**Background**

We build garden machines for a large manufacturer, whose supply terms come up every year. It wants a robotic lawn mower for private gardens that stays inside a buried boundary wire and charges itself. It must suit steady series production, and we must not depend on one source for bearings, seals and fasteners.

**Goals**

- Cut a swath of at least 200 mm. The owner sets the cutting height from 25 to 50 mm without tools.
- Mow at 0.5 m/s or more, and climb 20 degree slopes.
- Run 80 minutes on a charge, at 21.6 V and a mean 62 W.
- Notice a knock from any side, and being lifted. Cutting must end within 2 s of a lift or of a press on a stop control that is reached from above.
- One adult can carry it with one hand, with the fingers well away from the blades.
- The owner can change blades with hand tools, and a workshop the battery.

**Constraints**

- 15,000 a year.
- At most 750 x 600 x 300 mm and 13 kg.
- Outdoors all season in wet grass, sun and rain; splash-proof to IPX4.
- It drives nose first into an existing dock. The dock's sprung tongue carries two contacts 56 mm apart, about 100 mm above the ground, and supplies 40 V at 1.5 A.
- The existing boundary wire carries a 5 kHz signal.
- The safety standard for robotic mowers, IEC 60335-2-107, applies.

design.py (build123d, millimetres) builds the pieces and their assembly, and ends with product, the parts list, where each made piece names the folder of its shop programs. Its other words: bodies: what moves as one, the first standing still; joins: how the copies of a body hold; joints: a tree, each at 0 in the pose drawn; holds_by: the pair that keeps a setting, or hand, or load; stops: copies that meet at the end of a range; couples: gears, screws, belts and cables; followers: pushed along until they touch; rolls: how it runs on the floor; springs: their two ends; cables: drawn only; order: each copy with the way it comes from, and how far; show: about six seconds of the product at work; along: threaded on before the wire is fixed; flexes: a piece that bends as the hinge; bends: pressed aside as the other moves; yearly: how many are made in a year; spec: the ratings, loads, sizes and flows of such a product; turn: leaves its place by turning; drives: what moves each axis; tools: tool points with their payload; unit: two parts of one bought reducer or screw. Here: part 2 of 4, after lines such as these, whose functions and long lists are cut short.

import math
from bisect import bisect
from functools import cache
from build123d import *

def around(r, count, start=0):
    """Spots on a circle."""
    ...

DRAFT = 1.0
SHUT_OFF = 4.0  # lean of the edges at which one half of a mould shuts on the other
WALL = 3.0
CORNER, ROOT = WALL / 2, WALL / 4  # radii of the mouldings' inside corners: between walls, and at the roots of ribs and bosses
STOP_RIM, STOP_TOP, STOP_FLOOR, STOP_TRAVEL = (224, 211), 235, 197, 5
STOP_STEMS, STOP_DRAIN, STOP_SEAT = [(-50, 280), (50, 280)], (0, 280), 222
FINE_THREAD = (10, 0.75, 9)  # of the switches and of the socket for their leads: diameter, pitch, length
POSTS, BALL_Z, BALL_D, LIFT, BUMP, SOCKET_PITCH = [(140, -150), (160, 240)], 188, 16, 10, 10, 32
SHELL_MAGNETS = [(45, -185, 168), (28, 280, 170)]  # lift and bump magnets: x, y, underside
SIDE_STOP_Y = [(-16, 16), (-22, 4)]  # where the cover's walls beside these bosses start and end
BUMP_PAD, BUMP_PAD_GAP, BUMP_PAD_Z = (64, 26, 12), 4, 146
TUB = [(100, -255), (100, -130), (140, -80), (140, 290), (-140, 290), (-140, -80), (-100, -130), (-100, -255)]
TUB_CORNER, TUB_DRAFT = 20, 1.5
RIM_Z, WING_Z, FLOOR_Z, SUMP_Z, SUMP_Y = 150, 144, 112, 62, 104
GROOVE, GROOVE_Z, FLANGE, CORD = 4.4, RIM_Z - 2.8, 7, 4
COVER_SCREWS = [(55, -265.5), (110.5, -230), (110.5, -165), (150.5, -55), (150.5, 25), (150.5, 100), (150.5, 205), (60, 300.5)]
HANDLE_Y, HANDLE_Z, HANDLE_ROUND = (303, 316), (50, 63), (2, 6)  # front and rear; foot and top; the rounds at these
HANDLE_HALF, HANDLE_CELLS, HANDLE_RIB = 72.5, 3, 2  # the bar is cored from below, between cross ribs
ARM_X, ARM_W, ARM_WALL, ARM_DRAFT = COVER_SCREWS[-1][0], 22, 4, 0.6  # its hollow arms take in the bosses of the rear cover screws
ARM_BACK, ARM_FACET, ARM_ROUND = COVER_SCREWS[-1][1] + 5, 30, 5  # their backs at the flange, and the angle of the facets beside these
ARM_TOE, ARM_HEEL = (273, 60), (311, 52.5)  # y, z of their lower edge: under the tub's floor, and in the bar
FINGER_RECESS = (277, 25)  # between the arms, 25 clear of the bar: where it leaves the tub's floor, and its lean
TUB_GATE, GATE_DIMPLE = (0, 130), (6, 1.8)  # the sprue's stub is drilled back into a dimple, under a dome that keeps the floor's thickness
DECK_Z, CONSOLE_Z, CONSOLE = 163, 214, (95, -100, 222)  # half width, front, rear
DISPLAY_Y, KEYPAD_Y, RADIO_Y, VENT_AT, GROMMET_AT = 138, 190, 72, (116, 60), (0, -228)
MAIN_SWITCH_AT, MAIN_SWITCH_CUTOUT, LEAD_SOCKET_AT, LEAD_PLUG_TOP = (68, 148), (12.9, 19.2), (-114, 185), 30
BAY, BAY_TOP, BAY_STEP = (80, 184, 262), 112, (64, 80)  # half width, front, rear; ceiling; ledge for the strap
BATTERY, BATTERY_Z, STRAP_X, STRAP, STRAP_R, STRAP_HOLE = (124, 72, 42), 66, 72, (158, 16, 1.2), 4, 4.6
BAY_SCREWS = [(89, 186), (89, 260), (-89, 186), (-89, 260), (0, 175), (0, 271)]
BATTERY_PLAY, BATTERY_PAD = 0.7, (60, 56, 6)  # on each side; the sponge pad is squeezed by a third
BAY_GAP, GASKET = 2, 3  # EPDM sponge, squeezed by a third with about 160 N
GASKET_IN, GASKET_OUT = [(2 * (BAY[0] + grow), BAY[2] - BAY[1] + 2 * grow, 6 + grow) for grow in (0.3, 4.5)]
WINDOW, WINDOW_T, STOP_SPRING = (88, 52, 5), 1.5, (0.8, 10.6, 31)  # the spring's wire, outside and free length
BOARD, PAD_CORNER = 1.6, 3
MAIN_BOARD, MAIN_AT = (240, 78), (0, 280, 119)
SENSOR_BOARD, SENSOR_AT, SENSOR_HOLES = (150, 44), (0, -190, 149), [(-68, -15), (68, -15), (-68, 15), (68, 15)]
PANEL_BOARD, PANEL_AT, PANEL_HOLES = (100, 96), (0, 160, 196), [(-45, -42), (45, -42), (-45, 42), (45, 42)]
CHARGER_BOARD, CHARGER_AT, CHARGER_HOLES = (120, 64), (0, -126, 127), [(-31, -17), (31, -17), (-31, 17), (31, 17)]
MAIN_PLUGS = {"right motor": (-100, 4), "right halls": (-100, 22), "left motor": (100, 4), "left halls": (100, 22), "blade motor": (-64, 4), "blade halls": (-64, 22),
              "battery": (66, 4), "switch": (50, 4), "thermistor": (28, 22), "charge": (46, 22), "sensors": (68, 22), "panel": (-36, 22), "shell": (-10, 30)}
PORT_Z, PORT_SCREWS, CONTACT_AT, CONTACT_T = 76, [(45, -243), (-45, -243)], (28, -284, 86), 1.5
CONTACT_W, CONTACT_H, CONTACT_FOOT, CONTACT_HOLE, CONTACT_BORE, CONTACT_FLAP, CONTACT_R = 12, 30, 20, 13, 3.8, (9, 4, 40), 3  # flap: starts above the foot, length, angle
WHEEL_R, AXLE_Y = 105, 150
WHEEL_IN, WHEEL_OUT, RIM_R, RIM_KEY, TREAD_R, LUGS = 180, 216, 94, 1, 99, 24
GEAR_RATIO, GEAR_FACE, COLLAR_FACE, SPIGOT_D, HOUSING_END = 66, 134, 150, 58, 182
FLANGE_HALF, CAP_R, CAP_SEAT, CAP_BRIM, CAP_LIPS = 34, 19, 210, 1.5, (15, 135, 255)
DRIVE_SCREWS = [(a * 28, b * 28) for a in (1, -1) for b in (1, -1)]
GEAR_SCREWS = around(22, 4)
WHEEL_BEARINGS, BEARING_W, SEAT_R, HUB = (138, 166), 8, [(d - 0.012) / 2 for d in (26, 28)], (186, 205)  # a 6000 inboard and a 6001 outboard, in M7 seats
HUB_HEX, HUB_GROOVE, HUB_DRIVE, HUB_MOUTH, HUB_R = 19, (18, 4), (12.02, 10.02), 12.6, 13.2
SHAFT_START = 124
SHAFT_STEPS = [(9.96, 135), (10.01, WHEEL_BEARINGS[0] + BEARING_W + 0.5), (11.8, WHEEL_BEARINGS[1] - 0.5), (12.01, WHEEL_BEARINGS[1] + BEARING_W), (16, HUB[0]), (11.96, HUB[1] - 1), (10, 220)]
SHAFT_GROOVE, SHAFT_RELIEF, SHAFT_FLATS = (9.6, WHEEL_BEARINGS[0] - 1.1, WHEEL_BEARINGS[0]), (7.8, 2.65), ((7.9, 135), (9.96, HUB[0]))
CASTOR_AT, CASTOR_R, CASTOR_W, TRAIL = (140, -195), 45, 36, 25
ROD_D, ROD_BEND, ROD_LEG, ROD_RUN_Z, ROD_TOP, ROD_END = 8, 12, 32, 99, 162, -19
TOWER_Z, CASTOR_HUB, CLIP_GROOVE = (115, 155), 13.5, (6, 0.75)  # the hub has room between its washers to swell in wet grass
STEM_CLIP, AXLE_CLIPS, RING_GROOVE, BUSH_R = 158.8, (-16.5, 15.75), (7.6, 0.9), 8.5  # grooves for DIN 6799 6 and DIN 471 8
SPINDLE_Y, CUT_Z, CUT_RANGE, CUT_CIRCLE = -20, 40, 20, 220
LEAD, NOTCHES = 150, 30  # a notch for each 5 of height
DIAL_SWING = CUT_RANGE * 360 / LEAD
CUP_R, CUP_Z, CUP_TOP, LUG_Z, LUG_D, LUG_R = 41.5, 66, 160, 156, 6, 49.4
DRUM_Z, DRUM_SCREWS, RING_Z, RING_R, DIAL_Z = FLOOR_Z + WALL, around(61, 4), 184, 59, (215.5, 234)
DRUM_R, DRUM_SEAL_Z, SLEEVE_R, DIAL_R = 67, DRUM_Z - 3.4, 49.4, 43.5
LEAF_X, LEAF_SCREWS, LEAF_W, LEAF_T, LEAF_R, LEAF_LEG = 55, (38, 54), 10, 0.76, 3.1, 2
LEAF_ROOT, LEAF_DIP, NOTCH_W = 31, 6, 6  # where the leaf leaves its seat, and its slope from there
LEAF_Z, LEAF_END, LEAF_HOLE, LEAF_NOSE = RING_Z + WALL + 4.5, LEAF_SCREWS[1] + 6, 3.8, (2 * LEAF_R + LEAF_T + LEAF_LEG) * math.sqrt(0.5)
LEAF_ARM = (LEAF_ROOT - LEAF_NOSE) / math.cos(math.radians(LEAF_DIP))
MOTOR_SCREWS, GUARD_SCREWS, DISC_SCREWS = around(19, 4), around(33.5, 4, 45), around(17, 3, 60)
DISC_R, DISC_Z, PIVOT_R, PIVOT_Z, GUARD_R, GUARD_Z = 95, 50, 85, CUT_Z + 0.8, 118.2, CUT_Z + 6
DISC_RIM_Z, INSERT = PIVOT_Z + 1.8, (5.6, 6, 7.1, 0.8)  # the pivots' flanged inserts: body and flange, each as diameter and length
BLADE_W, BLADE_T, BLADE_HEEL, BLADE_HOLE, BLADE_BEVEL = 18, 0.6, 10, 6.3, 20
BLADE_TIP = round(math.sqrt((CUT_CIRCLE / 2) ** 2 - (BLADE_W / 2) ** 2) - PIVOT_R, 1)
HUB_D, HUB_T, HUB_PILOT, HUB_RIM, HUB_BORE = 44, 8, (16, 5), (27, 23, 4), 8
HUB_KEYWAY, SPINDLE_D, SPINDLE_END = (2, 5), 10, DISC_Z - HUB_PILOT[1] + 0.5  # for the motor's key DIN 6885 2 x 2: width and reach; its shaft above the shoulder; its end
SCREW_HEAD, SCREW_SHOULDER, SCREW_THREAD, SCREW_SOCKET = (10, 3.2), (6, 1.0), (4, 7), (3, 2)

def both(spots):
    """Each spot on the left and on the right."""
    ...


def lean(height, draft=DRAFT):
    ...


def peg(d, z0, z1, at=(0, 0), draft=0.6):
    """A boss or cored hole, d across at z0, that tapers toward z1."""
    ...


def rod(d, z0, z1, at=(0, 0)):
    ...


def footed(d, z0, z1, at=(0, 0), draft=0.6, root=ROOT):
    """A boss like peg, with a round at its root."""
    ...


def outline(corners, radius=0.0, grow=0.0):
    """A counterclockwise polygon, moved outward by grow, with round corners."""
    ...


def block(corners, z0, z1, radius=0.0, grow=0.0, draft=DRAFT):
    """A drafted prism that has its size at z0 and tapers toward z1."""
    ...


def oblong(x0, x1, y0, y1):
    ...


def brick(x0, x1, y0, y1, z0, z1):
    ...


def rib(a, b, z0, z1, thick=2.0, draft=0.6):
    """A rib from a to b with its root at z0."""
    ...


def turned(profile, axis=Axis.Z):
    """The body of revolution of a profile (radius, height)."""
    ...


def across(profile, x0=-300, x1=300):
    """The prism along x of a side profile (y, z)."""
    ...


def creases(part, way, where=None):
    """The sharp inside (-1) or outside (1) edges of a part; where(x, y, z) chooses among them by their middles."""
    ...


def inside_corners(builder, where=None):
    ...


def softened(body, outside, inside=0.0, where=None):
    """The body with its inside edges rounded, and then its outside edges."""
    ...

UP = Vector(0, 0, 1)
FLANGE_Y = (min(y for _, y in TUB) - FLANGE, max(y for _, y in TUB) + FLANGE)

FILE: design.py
def make_stop_spring():
    wire, outer, _ = STOP_SPRING
    with BuildPart() as p:
        add(rod(outer, 0, STOP_SEAT - STOP_FLOOR))
        add(rod(outer - 2 * wire, 0, STOP_SEAT - STOP_FLOOR), mode=Mode.SUBTRACT)
    return p.part


def foam_pad(size):
    with BuildPart() as p:
        with BuildSketch():
            RectangleRounded(*size[:2], PAD_CORNER)
        extrude(amount=size[2])
    return p.part


def make_bump_pad():
    return foam_pad(BUMP_PAD)


# ---- Chassis ----
def at_axle(side):
    """Puts a piece's z along the axle, outward on that side."""
    return Location((0, AXLE_Y, WHEEL_R), (0, 90 * side, 0))


def on_spindle(shape):
    return Pos(0, SPINDLE_Y) * shape


@cache
def tub_body(depth):
    """The outside of the tub, or the room that lies depth inside it."""
    hull = block(TUB, RIM_Z + depth, SUMP_Z + depth, TUB_CORNER, lean(depth, TUB_DRAFT) - depth, TUB_DRAFT)
    step = across([(-300, 0), (SUMP_Y + depth + 3, 0), (SUMP_Y + depth, FLOOR_Z + depth), (-300, FLOOR_Z + depth)])
    return softened(hull - step, CORNER + WALL - depth, CORNER + depth, lambda x, y, z: z < WING_Z)


def battery_bay(grow):
    """The battery's room, with a ledge at each end for the strap, or the body that stands grow outside it."""
    half, front, rear = BAY
    ledges = [block(oblong(s * (BAY_STEP[0] + grow), s * 200, 0, 400), SUMP_Z - 1, 200, draft=-DRAFT) & brick(-300, 300, -100, 500, BAY_STEP[1] + grow, 200) for s in (1, -1)]
    body = block(oblong(-half, half, front, rear), SUMP_Z - 1, BAY_TOP + grow, 6, grow).cut(*ledges)
    return softened(body, CORNER + grow, CORNER + WALL - grow, lambda x, y, z: z > SUMP_Z)


@cache
def finger_recess(depth):
    """What the tub loses between the handle's arms, or what the room that lies depth inside it loses."""
    (foot, angle), half = FINGER_RECESS, ARM_X - (ARM_W - ARM_WALL) / 2 + depth
    start = foot - depth / math.cos(math.radians(angle))
    kept = tub_body(depth) - across([(start, SUMP_Z), (400, SUMP_Z), (start + lean(WING_Z - SUMP_Z, angle), WING_Z)])
    slope = kept.faces().filter_by(Axis((0, 0, 0), (0, 1, -lean(1, angle))))[0]
    return block(oblong(-half, half, BAY[2], HANDLE_Y[0]), HANDLE_Z[0], FLOOR_Z) - kept.fillet(CORNER + WALL - depth, slope.edges())


HANDLE_WAIST = HANDLE_Z[1] - HANDLE_ROUND[1]


def arm_edge(z):
    """Where the sides of the handle's arms end and their backs begin: on a line from the flange's edge to the round at the bar."""
    return FLANGE_Y[1] + (HANDLE_Y[0] - CORNER - FLANGE_Y[1]) * (WING_Z - z) / (WING_Z - HANDLE_WAIST)


def arm_plan(z):
    half, edge, back = ARM_W / 2 - lean(WING_Z - z, ARM_DRAFT), arm_edge(z), ARM_BACK + lean(WING_Z - z, TUB_DRAFT)
    side = [(half, BAY[2]), (half, edge), (half - lean(back - edge, ARM_FACET), back)]
    return [(ARM_X + s * x, y) for s in (1, -1) for x, y in side[::s]]


def handle_body():
    """The carry handle before it is cored: a round-topped bar on two arms that hang from the tub's flange."""
    (toe, _), (_, heel) = ARM_TOE, ARM_HEEL
    arm = Solid.make_loft([Pos(0, 0, z) * outline(arm_plan(z), ARM_ROUND) for z in (heel, WING_Z)], ruled=True) + block(arm_plan(WING_Z), WING_Z, WING_Z + WALL, ARM_ROUND)
    arm -= across([(BAY[2], heel), ARM_HEEL, ARM_TOE, (toe - 1, SUMP_Z + 1), (BAY[2], SUMP_Z + 1)])
    arm = softened(arm, ROOT, where=lambda x, y, z: y > toe + 1 and z < SUMP_Z)
    with BuildPart() as p:
        add(block(oblong(-HANDLE_HALF, HANDLE_HALF, *HANDLE_Y), *HANDLE_Z[::-1]))
        for level, radius in zip(HANDLE_Z, HANDLE_ROUND):
            fillet(creases(p.part, 1, lambda x, y, z: abs(x) < 1 and abs(z - level) < 1), radius)
        add([arm, arm.mirror(Plane.YZ)])
        fillet(inside_corners(p, lambda x, y, z: y > toe), CORNER)
        fillet(creases(p.part, 1, lambda x, y, z: abs(x) > HANDLE_HALF - 1), ROOT)
    return p.part.solid()


def handle_room():
    """The hollows of arms and bar. They open downward, and hold no water."""
    (front, rear), (foot, top), cove = HANDLE_Y, HANDLE_Z, HANDLE_ROUND[1] - WALL
    roof, cheek = top - WALL, ARM_X - ARM_W / 2
    half, pitch = ARM_W / 2 - ARM_WALL + lean(WING_Z - roof, ARM_DRAFT), (2 * cheek + HANDLE_RIB) / HANDLE_CELLS
    well = Solid.make_loft([Pos(0, 0, z) * outline(arm_plan(z), ARM_ROUND, 2 * lean(WING_Z - z, ARM_DRAFT) - ARM_WALL) for z in (foot, WING_Z)], ruled=True)
    well += softened(block(oblong(ARM_X - half, ARM_X + half, BAY[2], rear - WALL), roof, foot, draft=-ARM_DRAFT), cove, where=lambda x, y, z: y > BAY[2] + 1 and z > foot + 1)
    cells = [block(oblong(x, x + pitch - HANDLE_RIB, front + WALL, rear - WALL), roof, foot, draft=-DRAFT) for k in range(HANDLE_CELLS) for x in [k * pitch - cheek]]
    return [well, well.mirror(Plane.YZ), *[softened(cell, cove, where=lambda x, y, z: z > foot + 1) for cell in cells]]


def carry_handle():
    """The handle on the tail of the tub, with rounds at its roots."""
    tail = (tub_body(0) & brick(-BAY[0], BAY[0], BAY[1], HANDLE_Y[0], 0, RIM_Z)) - finger_recess(0)
    return softened(tail + handle_body().cut(*handle_room()), 0, ROOT, lambda x, y, z: y < FLANGE_Y[1] - FLANGE)


BAY_MID = (BAY[1] + BAY[2]) / 2
BATTERY_LEAD = (45, BAY_MID)
BOARD_BOSSES = [(x, at[1] + y, at[2]) for at, holes in ((SENSOR_AT, SENSOR_HOLES), (CHARGER_AT, CHARGER_HOLES)) for x, y in holes]
STRAP_SCREWS = [(STRAP_X, BAY_MID), (-STRAP_X, BAY_MID)]

@cache
def make_tub():
    deck, sump, (cx, cy), (px, py) = FLOOR_Z + WALL, SUMP_Z + WALL, CASTOR_AT, POSTS[1]
    board_x, board_y, board_z = MAIN_BOARD[0] / 2, MAIN_AT[1], MAIN_AT[2] - MAIN_BOARD[1] / 2
    mirrored = lambda solids: [*solids, *[s.mirror(Plane.YZ) for s in solids]]
    with BuildPart() as p:
        add(tub_body(0))
        add(block(TUB, WING_Z, RIM_Z, TUB_CORNER, FLANGE))
        fillet(inside_corners(p), CORNER)
        add([peg(9, WING_Z, WING_Z - 8, s) + peg(9, WING_Z, RIM_Z, s) for s in both(COVER_SCREWS)])
        # wings for castors and posts, outside the sealed room
        add(mirrored([block([(80, cy - 19), (cx + 18, cy - 19), (cx + 18, -125), (125, -70), (80, -70)], WING_Z, WING_Z + WALL, 12),
                      block([(125, py - 28), (px + 13, py - 15), (px + 13, py + 15), (125, py + 28)], WING_Z, WING_Z + WALL, 8),
                      footed(28, WING_Z, TOWER_Z[0], CASTOR_AT, root=CORNER), footed(18, WING_Z + WALL, TOWER_Z[1], CASTOR_AT, root=CORNER),
                      *[rib((98, cy + dy), (cx - 11, cy + dy / 2.5), WING_Z, TOWER_Z[0] + 3, 2.8) for dy in (-14, 14)],
                      *[rib((x, y), (reach, y), WING_Z, WING_Z - 16, 2.6) for x, reach, y in ((98, cx + 12, POSTS[0][1] - 14), (98, cx + 12, POSTS[0][1] + 14), (138, px + 9, py - 12), (138, px + 9, py + 12))]]))
        fillet(inside_corners(p, lambda x, y, z: WING_Z - 15 < z < WING_Z + 0.1 and (cy - 19 < y < -125 or abs(y - py) < 20)), ROOT)
        for side in (1, -1):
            add([at_axle(side) * peg(d, 137, COLLAR_FACE, s) for d, s in [(67, (0, 0)), *[(9, s) for s in DRIVE_SCREWS]]])
        fillet(inside_corners(p, lambda x, y, z: z < WING_Z - 1 and abs(y - AXLE_Y) < 40), ROOT)
        # carry handle, outside the sealed room
        add(finger_recess(0), mode=Mode.SUBTRACT)
        add(carry_handle())
        add(tub_body(WALL) - finger_recess(WALL), mode=Mode.SUBTRACT)
        # floor: battery bay, ribs, cable keepers, the main board's guides, bosses and the seat of the drum
        add(battery_bay(WALL) & brick(-200, 200, 0, 300, sump - 1, 200))
        fillet(inside_corners(p, lambda x, y, z: z < sump + 0.1 and y < BAY[2] + 8), CORNER)
        add(mirrored([*[rib(a, b, deck, deck + 9, 2.2) for a, b in (((70, -20), (137, -20)), ((68, 44), (137, 70)), ((62, -62), (112, -112.5)), ((25, 46), (25, SUMP_Y - 3)), ((31, -86), (31, -252)))],
                      *[rib((x, y - 6), (x, y + 6), deck, deck + 20, 2.4) for x, y in ((122, 45), (122, -50), (84, -160))]]))
        add([peg(7.6, deck, z, (x, y)) for x, y, z in BOARD_BOSSES] + [peg(8.4, deck, deck + 10, s) for s in PORT_SCREWS])
        fillet(inside_corners(p, lambda x, y, z: deck - 0.1 < z < deck + 8 and y < SUMP_Y and (abs(x) < 98 or y > -130)), ROOT)
        guides = [rib((board_x - 7, board_y - BOARD - 1.7), (138, board_y - BOARD - 1.7), sump, 118, 3.2), rib((board_x + 1.7, board_y - 3), (board_x + 1.7, 287), sump, 118, 3.2),
                  *[rib((x, board_y + 0.1), (x, 287.4), sump, z, 3.2) for x, z in ((board_x - 14, 118), (74, 130), (38, 130))], rib((board_x - 24, board_y - 6), (board_x - 24, 287), sump, board_z, 2.6)]
        add(mirrored([(guide & tub_body(WALL / 2)) - finger_recess(WALL / 2) for guide in guides]))
        fillet(inside_corners(p, lambda x, y, z: y > BAY[2] + 8 and z < 110 and any(guide.is_inside((abs(x), y, z), 0.01) for guide in guides)), 0.5)
        add([footed(10, sump, sump + 9, s) for s in BAY_SCREWS] + [on_spindle(footed(d, FLOOR_Z, z, s)) for d, z, s in [(103, 104, (0, 0)), *[(8.4, 103, s) for s in DRUM_SCREWS]]])
        groove = block(TUB, RIM_Z + 1, GROOVE_Z, TUB_CORNER, GROOVE) - block(TUB, GROOVE_Z, RIM_Z + 1, TUB_CORNER, 0)
        add([battery_bay(0), softened(groove, ROOT, where=lambda x, y, z: z < RIM_Z)], mode=Mode.SUBTRACT)
        # the strap's bosses, and ribs that find the battery
        in_bay = [peg(8.4, BAY_STEP[1] + 0.5, BATTERY_Z, s) for s in STRAP_SCREWS]
        for s in (1, -1):
            near, far = BAY_MID + s * (BATTERY[1] / 2 + BATTERY_PLAY), BAY_MID + s * ((BAY[2] - BAY[1]) / 2 + 1)
            in_bay += [rib((x, near), (x, far), BAY_TOP, BATTERY_Z + 4) for x in (-42, 42)]
            in_bay += [rib((s * (BATTERY[0] / 2 + BATTERY_PLAY), BAY_MID + y), (s * (BAY_STEP[0] + 1), BAY_MID + y), BAY_TOP, BAY_STEP[1] + 5) for y in (-18, 18)]
        add(in_bay)
        # the gate's dome and dimple
        wide, deep = GATE_DIMPLE
        add(Pos(*TUB_GATE, sump) * turned([(0, 0), (wide, 0), (wide / 2, deep), (0, deep)]))
        add(Pos(*TUB_GATE, SUMP_Z) * turned([(0, 0), (wide / 2, 0), (0, deep)]), mode=Mode.SUBTRACT)
        # holes
        holes = [peg(3.3, RIM_Z, RIM_Z - 12, s) for s in both(COVER_SCREWS)] + [peg(3.3, BATTERY_Z, BAY_STEP[1] + 1, s) for s in STRAP_SCREWS]
        holes += [rod(5, SUMP_Z, SUMP_Z + 9.5, s) for s in BAY_SCREWS] + [peg(3.3, FLOOR_Z, deck + 8, s) for s in PORT_SCREWS]
        holes += [rod(16, BAY_TOP - 1, BAY_TOP + 4, BATTERY_LEAD), rod(10, FLOOR_Z - 1, deck + 1, GROMMET_AT)]
        holes += [h for x, y, z in BOARD_BOSSES for h in (peg(2.3, z, z - 9.5, (x, y)), peg(4.2, FLOOR_Z, z - 12, (x, y)))]
        holes += [on_spindle(h) for h in (turned([(0, 103), (47.5, 103), (47.3, DRUM_SEAL_Z), (49, DRUM_SEAL_Z), (49, deck - 0.5), (49.5, deck), (0, deck)]), *[peg(3.3, deck, 104.5, s) for s in DRUM_SCREWS])]
        tower = turned([(0, TOWER_Z[0]), (11.5, TOWER_Z[0]), (10.97, TOWER_Z[0] + 0.5), (10.97, TOWER_Z[0] + 7), (10.2, TOWER_Z[0] + 7), (9.95, WING_Z), (5.88, WING_Z), (5.98, TOWER_Z[1] - 0.5), (6.4, TOWER_Z[1]), (0, TOWER_Z[1])])
        holes += [Pos(*s) * tower for s in both([CASTOR_AT])] + [rod(6.4, WING_Z - 1, WING_Z + 4, s) for s in both(POSTS)]
        bore = turned([(0, 130), (SPIGOT_D / 2 + 0.05, 130), (SPIGOT_D / 2 + 0.2, COLLAR_FACE - 3.4), (SPIGOT_D / 2 + 2, COLLAR_FACE - 3.4), (SPIGOT_D / 2 + 2, COLLAR_FACE - 0.4), (SPIGOT_D / 2 + 2.4, COLLAR_FACE), (0, COLLAR_FACE)])
        add(holes + [at_axle(side) * h for side in (1, -1) for h in (bore, *[peg(3.3, COLLAR_FACE, 139.5, s) for s in DRIVE_SCREWS])], mode=Mode.SUBTRACT)
    return p.part


def cover_body(depth):
    """The outside of the cover, or the room that lies depth inside it."""
    half, front, rear = CONSOLE
    deck = block(TUB, RIM_Z, DECK_Z - depth, TUB_CORNER, -WALL - 0.3 - depth, 2)
    console = block(oblong(-half, half, front, rear), DECK_Z - depth - 1, CONSOLE_Z - depth, 30, -depth, 4)
    return softened(deck + console, CORNER + WALL - depth, CORNER + depth, lambda x, y, z: z > RIM_Z + 1)


def main_switch_body(grow, z0, z1):
    x, y = (v / 2 + grow for v in MAIN_SWITCH_CUTOUT)
    return brick(-x, x, -y, y, z0, z1)


RADIO_SCREWS, RADIO_Z = [(42, RADIO_Y), (-42, RADIO_Y)], 201


@cache
def make_cover():
    roof, top, (px, py, pz), board_top = CONSOLE_Z - WALL, CONSOLE_Z, PANEL_AT, MAIN_AT[2] + MAIN_BOARD[1] / 2
    combs = (-85, MAIN_PLUGS["shell"][0], 85)  # they hold the main board's upper edge
    with BuildPart() as p:
        add(cover_body(0))
        for (x, y, z), (start, end) in zip(SHELL_MAGNETS, SIDE_STOP_Y):  # side stops of the shell's float
            for s in (1, -1):
                wall = s * (x + BUMP + 8.2)
                add([rib((wall, y + start), (wall, y + end), DECK_Z - 1, z + 6, WALL), *[rib((wall, y + dy), (wall + s * 9, y + dy), DECK_Z - 1, z + 4) for dy in (start + 10, end - 6)]])
        fillet(inside_corners(p), ROOT)
        add([block(TUB, RIM_Z, RIM_Z + WALL, TUB_CORNER, FLANGE), *[peg(12, RIM_Z, RIM_Z + WALL, s) for s in both(COVER_SCREWS)]])
        fillet(inside_corners(p, lambda x, y, z: z > RIM_Z + 1), CORNER)
        add(block(TUB, RIM_Z, RIM_Z - 3, TUB_CORNER, -WALL - 0.3, 8))  # the lip that finds the tub
        add([cover_body(WALL), block(TUB, RIM_Z, RIM_Z - 4, TUB_CORNER, -2 * WALL - 0.3, -2)], mode=Mode.SUBTRACT)
        add([on_spindle(footed(27, roof, RING_Z + 19.2, root=CORNER)), on_spindle(footed(28, top, top + 3.5))])
        add([on_spindle(rib((12 * a, 12 * b), (60 * a, 60 * b), roof, roof - 6)) for a, b in around(1, 6)])
        add([peg(6.4, roof, pz + BOARD, (x, py + y)) for x, y in PANEL_HOLES] + [peg(7.4, roof, RADIO_Z, s) for s in RADIO_SCREWS])
        add([rib((x, MAIN_AT[1] - 9), (x, 285), DECK_Z - WALL, board_top - 3, 2.4) for x in combs])
        add([rib((-76, y), (76, y), DECK_Z - WALL, DECK_Z - 8) for y in (-130, -232)])
        fillet(inside_corners(p, lambda x, y, z: roof - 5 < z < roof + 0.1 or DECK_Z - 7 < z < DECK_Z - WALL + 0.1), ROOT)
        add([brick(x - 3, x + 3, MAIN_AT[1] - BOARD - 0.1, MAIN_AT[1] + 0.1, RIM_Z, board_top + 0.1) for x in combs], mode=Mode.SUBTRACT)
        add([rod(4.6, RIM_Z - 1, RIM_Z + 4, s) for s in both(COVER_SCREWS)] + [rod(d, DECK_Z - 4, DECK_Z + 1, at) for d, at in ((12, VENT_AT), (FINE_THREAD[0] + 0.2, LEAD_SOCKET_AT))], mode=Mode.SUBTRACT)
        add([peg(2.3, pz + BOARD, roof - 0.5, (x, py + y)) for x, y in PANEL_HOLES] + [peg(2.8, RADIO_Z, roof, s) for s in RADIO_SCREWS], mode=Mode.SUBTRACT)
        # bearing of the dial's spindle, and the gland that squeezes its O-ring by 24%
        add(on_spindle(turned([(0, RING_Z + 19), (10.7, RING_Z + 19), (10.12, RING_Z + 20), (10, top + 0.7), (11.4, top + 0.7), (11.4, top + 3), (11.9, top + 4), (0, top + 4)])), mode=Mode.SUBTRACT)
        add(Pos(*MAIN_SWITCH_AT) * main_switch_body(0, roof - 1, top + 1), mode=Mode.SUBTRACT)
        # window, keypad's seat and the slot for its tail, ticks of the height scale
        add([block(oblong(-36, 36, DISPLAY_Y - 19, DISPLAY_Y + 19), roof - 1, top, 3, draft=0), block(oblong(-44.2, 44.2, DISPLAY_Y - 26.2, DISPLAY_Y + 26.2), top - 1.5, top + 1, 5.2, draft=0),
             block(oblong(-62.2, 62.2, KEYPAD_Y - 19.2, KEYPAD_Y + 19.2), top - 0.8, top + 1, 6.2, draft=0), block(oblong(-4, 20, KEYPAD_Y + 2, KEYPAD_Y + 6), roof - 1, top, 1.5, draft=0)], mode=Mode.SUBTRACT)
        add([on_spindle(Rot(0, 0, k * 360 / NOTCHES) * brick(-0.6, 0.6, 50, 55 if k % 2 else 59, top - 0.5, top + 1)) for k in range(-4, 5)], mode=Mode.SUBTRACT)
    return p.part


def make_window():
    with BuildPart() as p:
        with BuildSketch():
            RectangleRounded(*WINDOW)
        extrude(amount=WINDOW_T)
    return p.part


def make_bay_gasket():
    with BuildPart() as p:
        with BuildSketch():
            RectangleRounded(*GASKET_OUT)
            RectangleRounded(*GASKET_IN, mode=Mode.SUBTRACT)
        extrude(amount=GASKET)
    return p.part


def make_battery_pad():
    return foam_pad(BATTERY_PAD)


def make_battery_cover():
    half, front, rear = BAY
    top, plan = SUMP_Z - BAY_GAP, oblong(-half, half, front, rear)
    with BuildPart() as p:
        add([block(plan, top, top - WALL, 6, 7), *[peg(14, top, top - WALL, s) for s in BAY_SCREWS]])
        add(block(plan, top - WALL, top - WALL - 2.5, 6, -3, 20))
        add(block(plan, top, top + 2.5, 6, -0.4, 8))
        add(block(plan, top + 3, top - 2.6, 6, -2.6, 20), mode=Mode.SUBTRACT)
        add([rod(8, top, SUMP_Z, s) for s in BAY_SCREWS])
        add([rod(4.5, top - 4, SUMP_Z, s) for s in BAY_SCREWS], mode=Mode.SUBTRACT)
    return p.part


def make_battery_strap():
    with BuildPart() as p:
        with BuildSketch():
            RectangleRounded(*STRAP[:2], STRAP_R)
            with Locations((STRAP_X, 0), (-STRAP_X, 0)):
                Circle(STRAP_HOLE / 2, mode=Mode.SUBTRACT)
        extrude(amount=STRAP[2])
    return p.part


PORT_PLAN = [(-104, -300), (-104, -330), (104, -330), (104, -300), (66, -260), (-66, -260)]
# Its open front stands back from the bumper by the shell's float and the bumper's own give in a blow
PORT_FRONT = [(-130, -275), (-130, -340), (130, -340), (130, -275), (50, -294), (-50, -294)]


def port_room():
    """The inside of the charging port, with its open front and the notch for the leads, whose edges lean as shut-offs."""
    floor, top = PORT_Z + WALL, FLOOR_Z + 1
    front = block(PORT_FRONT, PORT_Z - 1, top, draft=-SHUT_OFF)
    inside = softened(block(PORT_PLAN, top, floor, 10, -WALL), CORNER, where=lambda x, y, z: z < floor + 1)
    return inside.fuse(front, block(oblong(-7, 7, -268, -255), top, FLOOR_Z - 15, draft=SHUT_OFF))


def make_charging_port():
    x, y, z = CONTACT_AT
    spots = both([(x + CONTACT_HOLE, y)])
    with BuildPart() as p:
        add(softened(block(PORT_PLAN, FLOOR_Z, PORT_Z, 10), CORNER + WALL, where=lambda x, y, z: z < PORT_Z + 1))
        add([block(oblong(a - 13, a + 13, -268, b + 9), FLOOR_Z, FLOOR_Z - WALL, 4) for a, b in PORT_SCREWS])
        add([rib((a + d, -262), (a + d, b + 2), FLOOR_Z - WALL, FLOOR_Z - 16) for a, b in PORT_SCREWS for d in (-10, 10)])
        fillet(inside_corners(p, lambda x, y, z: z > FLOOR_Z - 15), ROOT)
        add(port_room(), mode=Mode.SUBTRACT)
        add([peg(7.6, PORT_Z + WALL, z, s) for s in spots])
        add([rib((s * (x + 4), y), (s * (x + CONTACT_HOLE - 3), y), PORT_Z + WALL, z) for s in (1, -1)])
        add([rib((a - 5, b + d), (a + 5, b + d), PORT_Z + WALL, z + 1.5) for a, b in spots for d in (-CONTACT_W / 2 - 1.1, CONTACT_W / 2 + 1.1)])
        fillet(inside_corners(p, lambda a, b, c: abs(abs(a) - x - CONTACT_HOLE) < 10 and abs(b - y) < 10 and c < z - 1), 0.5)
        add([peg(2.8, z, PORT_Z + 1.5, s) for s in spots] + [rod(4.6, FLOOR_Z - 4, FLOOR_Z + 1, s) for s in PORT_SCREWS], mode=Mode.SUBTRACT)
    return p.part


def bent_strip(plane, start, heading, moves, thick, width):
    """Bent strip seen edge on, its metal to the left of the path. A move is a length, or (angle, inside radius), positive to the left."""
    here, way, near, far = Vector(*start), Vector(1, 0).rotate(Axis.Z, heading), [], []
    left = lambda: UP.cross(way)
    first = (here, here + left() * thick)
    for move in moves:
        before = (here, here + left() * thick, way)
        if isinstance(move, tuple):
            centre = here + left() * (move[1] + thick if move[0] > 0 else -move[1])
            here, way = centre + (here - centre).rotate(Axis.Z, move[0]), way.rotate(Axis.Z, move[0])
        else:
            here = here + way * move
        for edges, a, b in ((near, before[0], here), (far, before[1], here + left() * thick)):
            edges.append(Edge.make_tangent_arc(a, before[2], b) if isinstance(move, tuple) else Edge.make_line(a, b))
    section = Face(Wire([*near, Edge.make_line(here, here + left() * thick), *far[::-1], Edge.make_line(first[1], first[0])]))
    return Solid.extrude(plane * section, plane.z_dir * width)


def make_contact():
    """Its foot lies along +x; the upright plate meets the dock's sprung tongue at x = 0 and has a lead-in on each edge."""
    t, r, (start, flap, angle) = CONTACT_T, CONTACT_R, CONTACT_FLAP
    with BuildPart() as p:
        add(bent_strip(Plane.XZ.offset(-CONTACT_W / 2), (0, CONTACT_H), -90, [CONTACT_H - r - t, (90, r), CONTACT_FOOT - r - t], t, CONTACT_W))
        wing = bent_strip(Plane.XY.offset(start), (0, -CONTACT_W / 2), -90, [1, (angle, r), flap], t, CONTACT_H - start)
        add([wing, wing.mirror(Plane.XZ)])
        add(rod(CONTACT_BORE, -1, 2, (CONTACT_HOLE, 0)), mode=Mode.SUBTRACT)
    return p.part


def board(size, holes=()):
    with BuildPart() as p:
        with BuildSketch():
            Rectangle(*size)
            if holes:
                with Locations(*holes):
                    Circle(1.6, mode=Mode.SUBTRACT)
        extrude(amount=BOARD)
    return p.part


def make_main_board():
    return board(MAIN_BOARD)


def make_sensor_board():
    return board(SENSOR_BOARD, SENSOR_HOLES)


def make_charger_board():
    return board(CHARGER_BOARD, CHARGER_HOLES)


def make_display_board():
    return board(PANEL_BOARD, PANEL_HOLES)


# ---- Wheel drives ----
def make_bearing_housing():
    face, flange, (inner, outer), (small, large), r = GEAR_FACE, COLLAR_FACE, WHEEL_BEARINGS, SEAT_R, SPIGOT_D / 2
    with BuildPart() as p:
        add(turned([(0, face), (r - 0.8, face), (r - 0.15, face + 1), (r, flange), (0, flange)]))
        add(block(oblong(-FLANGE_HALF, FLANGE_HALF, -FLANGE_HALF, FLANGE_HALF), flange, flange + 4, 6))
        add(peg(2 * r - 4.2, flange + 5, face + WALL, draft=2.2), mode=Mode.SUBTRACT)
        add(Rot(0, 0, 45) * peg(34.4, face + WALL, HOUSING_END, draft=1))
        fillet(p.edges().filter_by(GeomType.CIRCLE).filter_by_position(Axis.Z, face + WALL, face + WALL), 0.55)
        add([Rot(0, 0, a) * (block(oblong(15, 33, -1.5, 1.5), face + WALL - 1, 178, draft=0.8) & turned([(0, face + 1), (r - 1.5, face + 1), (r - 1.5, flange + 1), (31.5, flange + 1), (31.5, flange + 6), (16, 177), (0, 177)])) for a in (45, 135, 225, 315)])
        # seats of the gearbox's pilot and the 6000 bearing, and of the 6001 bearing and a 16 x 28 x 7 lip seal
        add(turned([(0, face), (small + 0.5, face), (small, face + 0.5), (small, inner + BEARING_W), (small - 1.2, inner + BEARING_W), (large - 1.2, outer), (large, outer),
                    (large, HOUSING_END - 0.5), (large + 0.5, HOUSING_END), (0, HOUSING_END)]), mode=Mode.SUBTRACT)
        add([rod(4.5, face - 1, face + WALL + 1, s) for s in GEAR_SCREWS] + [peg(4.6, flange - 1, flange + 5, s, -0.6) for s in DRIVE_SCREWS], mode=Mode.SUBTRACT)
    return p.part


def shaft_profile():
    """(radius, place) along the wheel shaft, with its chamfers."""
    points, start = [], SHAFT_START
    for k, (d, end) in enumerate(SHAFT_STEPS):
        before, falls = SHAFT_STEPS[k - 1][0] if k else 0, k == len(SHAFT_STEPS) - 1 or d > SHAFT_STEPS[k + 1][0]
        points += [(d / 2, start)] if d < before else [(d / 2 - 0.5, start)] * (d - before > 1) + [(d / 2, start + 0.5)]
        size = 1 if k == len(SHAFT_STEPS) - 1 else 0.5
        points += [(d / 2, end - size), (d / 2 - size, end)] if falls else [(d / 2, end)]
        start = end
    return points


def double_d(d, flats, z0, z1, draft=0.0):
    return peg(d, z0, z1, draft=draft) & block(oblong(-flats / 2, flats / 2, -d, d), z0, z1, draft=draft)


def make_wheel_shaft():
    points, thread_start = shaft_profile(), SHAFT_STEPS[-2][1]
    with BuildPart() as p:
        add(turned([(0, SHAFT_START), *points, (0, points[-1][1])]))
        for d, z0, z1 in (SHAFT_GROOVE, (SHAFT_RELIEF[0], thread_start, thread_start + SHAFT_RELIEF[1])):
            add(rod(20, z0, z1) - rod(d, z0, z1), mode=Mode.SUBTRACT)
        for (flats, shoulder), end in zip(SHAFT_FLATS, (SHAFT_START, thread_start)):
            add([brick(s * flats / 2, s * 6.1, -6, 6, *sorted((shoulder, end))) for s in (1, -1)], mode=Mode.SUBTRACT)
    return p.part


WHEEL_MID = (WHEEL_IN + WHEEL_OUT) / 2


def wheel_rim():
    """The outer profile of the wheel's rim, with the ridge that keys the tread."""
    return [(RIM_R - 0.3, WHEEL_IN), (RIM_R, WHEEL_MID - 1.5), (RIM_R + RIM_KEY, WHEEL_MID - 1.5), (RIM_R + RIM_KEY, WHEEL_MID + 1.5), (RIM_R, WHEEL_MID + 1.5), (RIM_R - 0.3, WHEEL_OUT)]


def cap_windows():
    """The cores that pass through the wheel's web and form the lips which hold the hub cap. The outer side forms the cap's well; the others lean as shut-offs."""
    foot, top = WHEEL_MID - 1.6 - ROOT, CAP_SEAT + CAP_BRIM + 0.2
    section = lambda z: Pos(0, 0, z) * outline(oblong(CAP_R - 0.8 - lean(top - z, SHUT_OFF), CAP_R + 0.65 + lean(top - z), *[s * (1.8 + lean(top - z, SHUT_OFF)) for s in (1, -1)]))
    return [Rot(0, 0, a) * Solid.make_loft([section(foot), section(top)], ruled=True) for a in CAP_LIPS]


def hub_blank():
    """The wheel's hub before it is bored: a hexagon with a groove that keys it in the plastic."""
    (d, width), middle = HUB_GROOVE, sum(HUB) / 2
    return hexagon(HUB_HEX, *HUB) - tube(d, 2 * HUB_HEX, middle - width / 2, middle + width / 2)


def make_wheel_hub():
    """It stands proud of the plastic at both ends, so that the nut clamps only metal against the shaft's collar."""
    mouth = HUB_MOUTH / 2
    with BuildPart() as p:
        add(hub_blank())
        add(double_d(*HUB_DRIVE, *HUB), mode=Mode.SUBTRACT)
        add(turned([(0, HUB[0]), (mouth, HUB[0]), (mouth - 1.5, HUB[0] + 1.5), (0, HUB[0] + 1.5)]), mode=Mode.SUBTRACT)
    return p.part


@cache
def make_wheel():
    low, high, mouth_z = WHEEL_MID - 1.6, WHEEL_MID + 1.6, WHEEL_OUT - 2
    lip = Solid.extrude(Face(Wire.make_polygon([(r, -1.7, z) for r, z in ((CAP_R - 0.6, CAP_SEAT + CAP_BRIM + 0.2), (21, CAP_SEAT + CAP_BRIM + 0.2), (21, mouth_z), (CAP_R + 0.5, mouth_z))])), (0, 3.4, 0))
    with BuildPart() as p:
        add(Rot(0, 0, 45) * turned([(0, HUB[0] + 1), (HUB_R, HUB[0] + 1), (HUB_R + 0.15, low), (RIM_R - 3, low), (RIM_R - 2.8, WHEEL_IN), *wheel_rim(), (RIM_R - 2.8, WHEEL_OUT), (RIM_R - 3, high),
                                    (22.4, high), (22.2, mouth_z), (CAP_R + 0.65, mouth_z), (CAP_R + 0.5, high), (HUB_R + 0.15, high), (HUB_R + 0.05, HUB[1] - 1), (0, HUB[1] - 1)]))
        fillet(inside_corners(p, lambda x, y, z: math.hypot(x, y) < RIM_R - 1 and (z < WHEEL_MID or math.hypot(x, y) > 21)), CORNER)
        add([rib(((HUB_R - 0.6) * a, (HUB_R - 0.6) * b), ((RIM_R - 2) * a, (RIM_R - 2) * b), low, HUB[0] + 1.5, 2.6) for a, b in around(1, 12)])
        add([rib((21 * a, 21 * b), ((RIM_R - 2) * a, (RIM_R - 2) * b), high, WHEEL_OUT - 3, 2.6) for a, b in around(1, 6)])
        fillet(inside_corners(p, lambda x, y, z: math.hypot(x, y) < RIM_R - 1 and HUB[0] + 2 < z < WHEEL_OUT - 4 and (z < WHEEL_MID or math.hypot(x, y) > 21)), ROOT)
        add(cap_windows(), mode=Mode.SUBTRACT)
        add([Rot(0, 0, a) * lip for a in CAP_LIPS] + [Rot(0, 0, a + 60) * rib((CAP_R - 2.5, 0), (21, 0), high, CAP_SEAT) for a in CAP_LIPS])
        add(hub_blank(), mode=Mode.SUBTRACT)
    return p.part


@cache
def make_tread():
    with BuildPart() as p:
        add(turned([*wheel_rim(), (TREAD_R - 0.5, WHEEL_OUT), (TREAD_R, WHEEL_MID), (TREAD_R - 0.5, WHEEL_IN)]))
        crowned = turned([(TREAD_R - 2, WHEEL_IN), (WHEEL_R - 2.5, WHEEL_IN), (WHEEL_R - 0.2, WHEEL_IN + 4), (WHEEL_R, WHEEL_MID), (WHEEL_R - 0.2, WHEEL_OUT - 4), (WHEEL_R - 2.5, WHEEL_OUT), (TREAD_R - 2, WHEEL_OUT)])
        plan = [(TREAD_R - 3, -4.2), (WHEEL_R + 1, -2.6), (WHEEL_R + 1, 2.6), (TREAD_R - 3, 4.2)]
        lug = (block(plan, WHEEL_MID, WHEEL_IN - 1) + block(plan, WHEEL_MID, WHEEL_OUT + 1)) & crowned
        add([Rot(0, 0, k * 360 / LUGS) * lug for k in range(LUGS)])
    return p.part


def make_hub_cap():
    """Its brim snaps behind three lips in the wheel."""
    seat, brim, roof = CAP_SEAT, CAP_SEAT + CAP_BRIM, SHAFT_STEPS[-1][1] + 1
    with BuildPart() as p:
        add(turned([(16.4, seat), (CAP_R, seat), (CAP_R, brim), (17.9, brim), (17.6, roof - 2), (14, roof + 1.5), (0, roof + 1.5), (0, roof), (13.4, roof), (16.1, roof - 2.6)]))
    return p.part


# ---- Castors ----
ROD_CORNERS = [(0, 0, ROD_TOP), (0, 0, ROD_RUN_Z), (ROD_LEG, TRAIL, ROD_RUN_Z), (ROD_LEG, TRAIL, CASTOR_R), (ROD_END, TRAIL, CASTOR_R)]


def make_castor_rod():
    d, width = CLIP_GROOVE
    groove = rod(12, 0, width) - rod(d, 0, width)
    with BuildPart() as p:
        with BuildLine() as path:
            FilletPolyline(*ROD_CORNERS, radius=ROD_BEND)
        with BuildSketch(Plane.XY.offset(ROD_TOP)):
            Circle(ROD_D / 2)
        sweep(path=path.wire())
        chamfer([e for e in p.edges().filter_by(GeomType.CIRCLE) if min((e.arc_center - Vector(c)).length for c in (ROD_CORNERS[0], ROD_CORNERS[-1])) < 0.01], 0.5)
        add(Pos(0, 0, TOWER_Z[0] - RING_GROOVE[1]) * (rod(12, 0, RING_GROOVE[1]) - rod(RING_GROOVE[0], 0, RING_GROOVE[1])), mode=Mode.SUBTRACT)
        add([Pos(0, 0, STEM_CLIP) * groove] + [Location((x, TRAIL, CASTOR_R), (0, 90, 0)) * groove for x in AXLE_CLIPS], mode=Mode.SUBTRACT)
    return p.part


def make_castor_wheel():
    half, r = CASTOR_W / 2, CASTOR_R
    with BuildPart() as p:
        with BuildSketch(Plane.XZ):
            with BuildLine():
                ThreePointArc((r - 1, -half), (r, 0), (r - 1, half))
                upper = [(r - 1, half), (r - 3, half), (r - 3.2, 1.4), (7.2, 1.4), (7, CASTOR_HUB), (4.7, CASTOR_HUB), (4.23, CASTOR_HUB - 0.5)]
                Polyline(*upper, (4.1, 0), *[(a, -b) for a, b in upper[::-1]])
            make_face()
        revolve(axis=Axis.Z)
        add([rib((6.5 * a, 6.5 * b), ((r - 2.5) * a, (r - 2.5) * b), s * 1.4, s * (CASTOR_HUB - 1), 2) for a, b in around(1, 8) for s in (1, -1)])
    return p.part


def make_castor_bush():
    top = TOWER_Z[1]
    with BuildPart() as p:
        add(turned([(4.2, WING_Z + 1), (5.5, WING_Z + 1), (5.93, WING_Z + 1.8), (6.02, top), (BUSH_R, top), (BUSH_R, top + 2), (4.1, top + 2), (4.1, top)]))
    return p.part


# ---- Cutting unit, about the spindle ----
LUG_ANGLES = (30, 150, 270)


def keys(grow, z0, z1):
    """The two keys that keep the cup from turning."""
    return block(oblong(-CUP_R - 2.7, CUP_R + 2.7, -2.2, 2.2), z1, z0, grow=grow, draft=-0.6 if grow else 0.55)


def make_height_drum():
    floor, top = DRUM_Z + WALL, RING_Z - 0.5
    with BuildPart() as p:
        add(turned([(42.75, 99), (43.2, 98), (46.3, 98), (46.8, 99), (47, DRUM_Z), (DRUM_R, DRUM_Z), (DRUM_R, floor), (53.6, floor), (52.9, top), (50.7, top), (50, floor), (43, floor), (42.5, floor - 1)]))
        add(block(oblong(40, LEAF_X + 9, 20, LEAF_SCREWS[1] + 9), DRUM_Z, floor, 8) - rod(110, DRUM_Z, floor))
        add([peg(11, floor, LEAF_Z, (LEAF_X, y)) for y in LEAF_SCREWS])
        fillet(inside_corners(p, lambda x, y, z: z > floor - 0.1 and math.hypot(x, y) > 52), CORNER)
        # the sleeve's foot and the O-ring leave room for a smaller round
        fillet(inside_corners(p, lambda x, y, z: math.hypot(x, y) < 52), 0.5)
        add([h for y in LEAF_SCREWS for h in (peg(6.8, DRUM_Z, LEAF_Z - 12, (LEAF_X, y)), peg(2.8, LEAF_Z, LEAF_Z - 10, (LEAF_X, y)))], mode=Mode.SUBTRACT)
        add([keys(0.2, 90, floor + 1), *[rod(4.6, DRUM_Z - 1, floor + 1, s) for s in DRUM_SCREWS]], mode=Mode.SUBTRACT)
    return p.part


def above_helix(angle, lift, margin=0.0):
    """What lies over the lugs' helical track, raised by lift, between the stops of the lug at that angle."""
    half, sections = DIAL_SWING + 4 - margin, []
    for k in range(-6, 7):
        turn = half * k / 6
        z = LUG_Z + lift + LEAD * turn / 360
        sections.append(Wire.make_polygon([Vector(r, lean(h - z, 0.7) * k / 6, h).rotate(Axis.Z, angle + turn) for r, h in ((43, z), (52, z), (52, RING_Z + 1), (43, RING_Z + 1))]))
    return Solid.make_loft(sections)


TRACK = LUG_D / 2 * math.hypot(1, LEAD / (2 * math.pi * 45.5))


def make_height_sleeve():
    floor = DRUM_Z + WALL
    with BuildPart() as p:
        add(turned([(45.2, floor), (SLEEVE_R, floor), (48.75, RING_Z), (45.85, RING_Z)]))
        add([above_helix(a, -TRACK) for a in LUG_ANGLES], mode=Mode.SUBTRACT)
    return p.part

def make_toothed_ring():
    top, shoulder, tip = RING_Z + WALL, RING_Z + 19, DIAL_Z[1] - 2.5
    skirt = turned([(45.8, RING_Z), (48.8, RING_Z), (48.3, 134), (46.3, 134)])
    with BuildPart() as p:
        add(turned([(45.8, RING_Z), (RING_R, RING_Z), (RING_R, top), (45.8, top)]))
        add([skirt & above_helix(a, TRACK + 0.3, 0.25) for a in LUG_ANGLES])
        add(block(oblong(-7, 7, -47, 47), RING_Z, top))
        add(turned([(0, RING_Z), (13.2, RING_Z), (13, shoulder), (10, shoulder), (9.86, DIAL_Z[0] + 2), (9.4, DIAL_Z[0] + 3), (0, DIAL_Z[0] + 3)]))
        add([rib((0, s * 12), (0, s * 48), top, top + 8, 2.4) for s in (1, -1)])
        add(double_d(11, 8.5, DIAL_Z[0] + 3, tip, 0.6))
        add([turned([(0, RING_Z), (10, RING_Z), (9.8, shoulder - 3), (7.2, shoulder - 3), (7, DIAL_Z[0]), (0, DIAL_Z[0])]), peg(3.3, tip, DIAL_Z[0] + 2)], mode=Mode.SUBTRACT)
        add([Rot(0, 0, k * 360 / NOTCHES) * brick(49.5, RING_R + 1, -NOTCH_W / 2, NOTCH_W / 2, RING_Z - 0.1, top + 1) for k in range(NOTCHES)], mode=Mode.SUBTRACT)
    return p.part


def make_detent_spring():
    """It lies along y, with its nose in a notch at y = 0."""
    with BuildPart() as p:
        add(bent_strip(Plane.YZ.offset(-LEAF_W / 2), (LEAF_END, LEAF_T), 180, [LEAF_END - LEAF_ROOT, (LEAF_DIP, LEAF_R), LEAF_ARM, (45 - LEAF_DIP, LEAF_R), LEAF_LEG, (-90, LEAF_R), LEAF_LEG + 1], LEAF_T, LEAF_W))
        add([rod(LEAF_HOLE, -1, 2, (0, y)) for y in LEAF_SCREWS], mode=Mode.SUBTRACT)
    return p.part


def make_height_dial():
    low, top = DIAL_Z
    with BuildPart() as p:
        add(Rot(0, 0, 10) * turned([(0, top), (38.5, top), (40.5, top - 2), (41.5, low), (39, low), (38, top - 2.5), (8.3, top - 2.5), (8.1, low + 3), (0, low + 3)]))
        fillet(inside_corners(p, lambda x, y, z: math.hypot(x, y) > 30), 1.25)
        add(turned([(10.2, low + 2.2), (12.2, low + 2.2), (12.35, top - 2.5), (10.05, top - 2.5)]))  # the collar that shuts the O-ring's gland
        fillet(inside_corners(p), ROOT)
        add([rib((39.8 * a, 39.8 * b), (DIAL_R * a, DIAL_R * b), low, top - 3, 3) for a, b in around(1, 16)])
        add([rib((12 * a, 12 * b), (39 * a, 39 * b), top - 1.5, low + 8, 1.5) for a, b in around(1, 4, 45)])
        fillet(inside_corners(p, lambda x, y, z: low + 8.1 < z < top - 3.1 or z > top - 2.6), ROOT)
        add(block([(4, 40), (0, 49), (-4, 40)], low, low + 2.5))  # pointer
        add([double_d(11.06, 8.56, low + 3, top - 2.5, 0.6), rod(4.6, top - 3, top + 1)], mode=Mode.SUBTRACT)
    return p.part


def make_motor_cup():
    floor, wide = CUP_Z + WALL, CUP_R + lean(LUG_Z - CUP_Z, 0.55)
    with BuildPart() as p:
        add(turned([(0, CUP_Z - 6), (10.4, CUP_Z - 6), (10.5, CUP_Z), (CUP_R - 0.6, CUP_Z), (CUP_R, CUP_Z + 0.6), (wide, LUG_Z), (wide - 0.1, CUP_TOP), (0, CUP_TOP)]))
        add(keys(0, CUP_Z + 2, LUG_Z))
        add([Solid.make_cylinder(LUG_D / 2, LUG_R - 41, Plane((41, 0, LUG_Z), x_dir=(0, 1, 0), z_dir=(1, 0, 0))).rotate(Axis.Z, a) for a in LUG_ANGLES])
        add(turned([(0, floor), (CUP_R - 2.8, floor), (wide - 2.8, CUP_TOP), (0, CUP_TOP)]), mode=Mode.SUBTRACT)
        fillet(inside_corners(p, lambda x, y, z: z < floor + 0.1 and math.hypot(x, y) < CUP_R - 2 and z > CUP_Z + 1), CORNER)
        fillet(inside_corners(p, lambda x, y, z: z < CUP_Z + 1), ROOT)
        add([footed(8, floor, floor + 10, s) for s in GUARD_SCREWS])
        # the motor's pilot, and the seat of a 10 x 16 x 5 lip seal
        add(turned([(0, CUP_Z - 6), (8.4, CUP_Z - 6), (7.97, CUP_Z - 5.5), (7.97, CUP_Z - 0.5), (SPINDLE_D / 2 + 0.8, CUP_Z - 0.5), (SPINDLE_D / 2 + 0.8, floor - 1.5), (9.05, floor - 1.5), (9.05, floor), (0, floor)]), mode=Mode.SUBTRACT)
        add([rod(4.5, CUP_Z - 1, floor + 1, s) for s in MOTOR_SCREWS] + [peg(3.3, CUP_Z, floor + 8.5, s) for s in GUARD_SCREWS], mode=Mode.SUBTRACT)
    return p.part


BELLOWS_FOOT = CUP_Z - 1.3  # the guard squeezes the bellows' foot from 1.6 to this


def bellows_inside():
    folds = [(50 + 7 * (k % 2), CUP_Z + 2 + k * 4.25) for k in range(9)]
    return [(38.5, BELLOWS_FOOT), (38.5, CUP_Z + 0.3), (50, CUP_Z + 0.3), *folds[:-1], (51.2, folds[-1][1] + 0.5), (51.2, FLOOR_Z - 0.5)]


def make_bellows():
    inside = bellows_inside()
    outside = [(r + 2.3, z) for r, z in inside[3:-2]]
    with BuildPart() as p:
        add(turned([*inside, (53.2, FLOOR_Z - 0.5), (53.2, inside[-2][1] + 0.3), *outside[::-1], (52.3, BELLOWS_FOOT)]))
    return p.part


def make_blade_guard():
    top, rim = BELLOWS_FOOT, GUARD_Z
    with BuildPart() as p:
        with BuildSketch(Plane.XZ):
            with BuildLine():
                Polyline((100, top), (38.2, top), (38, CUP_Z), (27, CUP_Z), (27.1, top - 2.6), (100, top - 2.6))
                TangentArc((100, top - 2.6), (115.2, rim + 3), tangent=(1, 0))
                Polyline((115.2, rim + 3), (115.5, rim), (GUARD_R, rim), (GUARD_R, rim + 2), (117.8, rim + 3.2))
                TangentArc((100, top), (117.8, rim + 3.2), tangent=(1, 0))
            make_face()
        revolve(axis=Axis.Z)
        add([rib((64 * a, 64 * b), (99 * a, 99 * b), top, top + 5) for a, b in around(1, 12)])
        add([peg(4.6, top - 3, CUP_Z + 1, s) for s in GUARD_SCREWS], mode=Mode.SUBTRACT)
    return p.part


def make_disc_hub():
    (pilot, drop), (rim, well, rise), r = HUB_PILOT, HUB_RIM, HUB_D / 2
    with BuildPart() as p:
        add(turned([(HUB_BORE / 2, -drop), (pilot / 2 - 0.5, -drop), (pilot / 2, 0.5 - drop), (pilot / 2, 0), (r, 0), (r, HUB_T), (rim / 2, HUB_T), (rim / 2, HUB_T + rise), (well / 2, HUB_T + rise), (well / 2, HUB_T), (HUB_BORE / 2, HUB_T)]))
        add([rod(4, -1, HUB_T + rise, (x, y)) for x, y in DISC_SCREWS], mode=Mode.SUBTRACT)
        add(brick(0, HUB_KEYWAY[1], -HUB_KEYWAY[0] / 2, HUB_KEYWAY[0] / 2, -drop, HUB_T), mode=Mode.SUBTRACT)
    return p.part


PIVOTS = around(PIVOT_R, 3, -90)


def make_blade_disc():
    rim, face = DISC_RIM_Z, PIVOT_Z + INSERT[3]
    with BuildPart() as p:
        add(turned([(8.1, DISC_Z - 3.5), (40, DISC_Z - 3.5), (62, rim), (DISC_R, rim), (DISC_R - 0.07, rim + 6), (DISC_R - 2.8, rim + 6), (DISC_R - 3, rim + WALL), (62.5, rim + WALL), (40.5, DISC_Z), (8.1, DISC_Z)]))
        add([peg(12, rim, face, s) + peg(12, rim, face + 10, s) for s in PIVOTS])
        add([rib((58 * a + 8 * b, 58 * b - 8 * a), (90 * a - 6 * b, 90 * b + 6 * a), rim + 2, rim + 13, 2.2) - turned([(0, 0), (62, 0), (62, rim + 1), (40, DISC_Z - 2), (0, DISC_Z - 2)]) for a, b in around(1, 6)])  # fan
        add([rod(INSERT[0], face, face + 8, s) for s in PIVOTS] + [peg(4.5, DISC_Z - 4, DISC_Z + 1, s) for s in DISC_SCREWS], mode=Mode.SUBTRACT)
    return p.part


def make_blade():
    half, run = BLADE_W / 2, BLADE_T / math.tan(math.radians(BLADE_BEVEL))
    with BuildPart() as p:
        with BuildSketch(Plane.YZ.offset(-BLADE_HEEL)):
            Polygon((-half, 0), (half, 0), (half - run, BLADE_T), (run - half, BLADE_T), align=None)
        extrude(amount=BLADE_HEEL + BLADE_TIP)
        add(rod(BLADE_HOLE, -1, 1), mode=Mode.SUBTRACT)
    return p.part


def blade_screw_profile(shank):
    """(radius, height) of the blade screw, with the face of its head at z = 0."""
    (head, high), (collar, step), length = SCREW_HEAD, SCREW_SHOULDER, SCREW_THREAD[1]
    return [(0, -step - length), (shank / 2, -step - length), (shank / 2, -step), (collar / 2, -step), (collar / 2, 0), (head / 2, 0), (head / 2, high - 0.8), (head / 2 - 0.8, high), (0, high)]


def make_blade_screw():
    with BuildPart() as p:
        add(turned(blade_screw_profile(SCREW_THREAD[0])))
        with BuildSketch(Plane.XY.offset(SCREW_HEAD[1])):
            RegularPolygon(SCREW_SOCKET[0] / 2, 6, major_radius=False)
        extrude(amount=-SCREW_SOCKET[1], mode=Mode.SUBTRACT)
    return p.part


# ---- Standard parts and bought units ----
def hexagon(flats, z0, z1):
    return block(around(flats / math.sqrt(3), 6), z0, z1, draft=0)


def tube(bore, d, z0, z1):
    return turned([(bore / 2, z0), (d / 2, z0), (d / 2, z1), (bore / 2, z1)])


def cross_recess(d, top):
    return [brick(-a, a, -b, b, top - 0.4 * d, top + 1) for a, b in ((0.45 * d, 0.11 * d), (0.11 * d, 0.45 * d))]


@cache
def tapping_screw(d, length):
    head, high = 0.95 * d, 0.83 * d
    return turned([(0, -length), (0.1 * d, -length), (d / 2, 0.8 * d - length), (d / 2, 0), (head, 0), (head, 0.58 * high), (0.62 * d, high), (0, high)]).cut(*cross_recess(d, high))


@cache
def m4_screw(kind, length):
    head = {"pan": [(4, 0), (4, 1.4), (2.45, 3.1), (0, 3.1)], "button": [(3.8, 0), (3.8, 0.35), (3.45, 0.9), (1.6, 2.2), (0, 2.2)], "cap": [(3.5, 0), (3.5, 3.6), (3.15, 4), (0, 4)]}[kind]
    top = head[-1][1]
    drive = cross_recess(4, top) if kind == "pan" else [hexagon(3 if kind == "cap" else 2.5, 0.45 * top, top + 1)]
    return turned([(0, -length), (1.55, -length), (2, 0.5 - length), (2, 0), *head]).cut(*drive)


def e_clip(groove, d, thick):
    return tube(groove, d, 0, thick) - brick(0, d, -0.42 * groove, 0.42 * groove, -1, 2)


def circlip(groove, thick):
    """DIN 471, in a groove of that diameter."""
    r = groove / 2
    return (tube(groove, 1.37 * groove, 0, thick) + brick(r + 0.2, r + 2.4, -2.6, 2.6, 0, thick)).cut(brick(0, groove, -0.4, 0.4, -1, 2), *[rod(1.2, -1, 2, (r + 1.4, y)) for y in (-1.5, 1.5)])


def make_blade_insert():
    body, length, flange, thick = INSERT
    return turned([(2.2, 0), (flange / 2, 0), (flange / 2, thick), (body / 2, thick), (body / 2, thick + length), (2, thick + length), (2, thick), (2.2, thick)])


def o_ring(bore, cord):
    return Solid.make_torus((bore + cord) / 2, cord / 2)


def lip_seal(shaft, d, wide):
    return turned([(shaft / 2 - 0.1, wide - 2), (shaft / 2 + 1, wide - 3), (d / 2 - 1.2, wide - 1.2), (d / 2 - 1.2, 0), (d / 2, 0), (d / 2, wide), (shaft / 2 + 0.6, wide)])


def make_seal_cord():
    path = Pos(0, 0, GROOVE_Z + CORD / 2) * outline(TUB, TUB_CORNER, GROOVE / 2)
    return Solid.sweep(Face(Wire.make_circle(CORD / 2, Plane(path @ 0, z_dir=path % 0))), path)


def make_gearbox_case():
    return turned([(11, 84), (25, 84), (26, 85), (26, GEAR_FACE), (12.95, GEAR_FACE), (12.95, GEAR_FACE + 2), (11, GEAR_FACE + 2)]).cut(*[rod(4, GEAR_FACE - 10, GEAR_FACE, s) for s in GEAR_SCREWS])


def make_gearbox_carrier():
    return rod(21.9, 104, GEAR_FACE + 0.5) - double_d(10, 8, SHAFT_START - 0.5, GEAR_FACE + 1)


def make_wheel_stator():
    return turned([(0, 32), (20, 32), (21, 33), (21, 84), (2.55, 84), (2.55, 76.1), (11.3, 76.1), (11.3, 41.9), (2.55, 41.9), (2.55, 34), (0, 34)])


def make_wheel_rotor():
    return rod(5, 34.5, 98) + rod(22, 42, 76)


MOTOR_Z = (CUP_Z + WALL, CUP_Z + WALL + 58)


def make_blade_stator():
    (low, top), bore = MOTOR_Z, SPINDLE_D / 2 + 0.04
    can = turned([(bore, low - 1.4), (9, low - 1.4), (9, low), (28.5, low), (28.5, top - 1), (27.5, top), (0, top), (0, top - 3), (bore, top - 3), (bore, top - 11.9), (14.3, top - 11.9), (14.3, low + 11.9), (bore, low + 11.9)])
    return can.cut(*[rod(4, low, low + 9, s) for s in MOTOR_SCREWS])


def make_blade_rotor():
    """Its shaft has a shoulder for the hub, a key, and an M4 thread in its end."""
    (low, top), shoulder, r, key = MOTOR_Z, DISC_Z + HUB_T, HUB_BORE / 2 - 0.01, HUB_KEYWAY[0] / 2 - 0.01
    stub = turned([(0, SPINDLE_END), (r - 0.4, SPINDLE_END), (r, SPINDLE_END + 0.4), (r, shoulder), (0, shoulder)])
    shaft = stub.fuse(rod(SPINDLE_D - 0.02, shoulder, top - 3.5), rod(28, low + 12, top - 12), brick(3, HUB_KEYWAY[1] - 0.2, -key, key, shoulder - 10, shoulder - 2))
    return shaft - rod(4, SPINDLE_END, SPINDLE_END + 11)


def make_post_foot():
    return rod(6, -12, 0) + rod(20, 0, 2)


def make_post_rubber():
    return turned([(0, 2), (10, 2), (8, 5.5), (8, 9.5), (10, 13), (0, 13)])


def make_post_head():
    return rod(20, 13, 15) + rod(9, 15, 20) - rod(6, 13, 20)


POST_Z = WING_Z + WALL
STUD_Z = POST_Z + 20


def make_ball_stud():
    rise = BALL_Z - STUD_Z
    return rod(5, 0, rise).fuse(rod(6, -6, 0), hexagon(8, 0, 2), Solid.make_sphere(BALL_D / 2, Plane((0, 0, rise))))
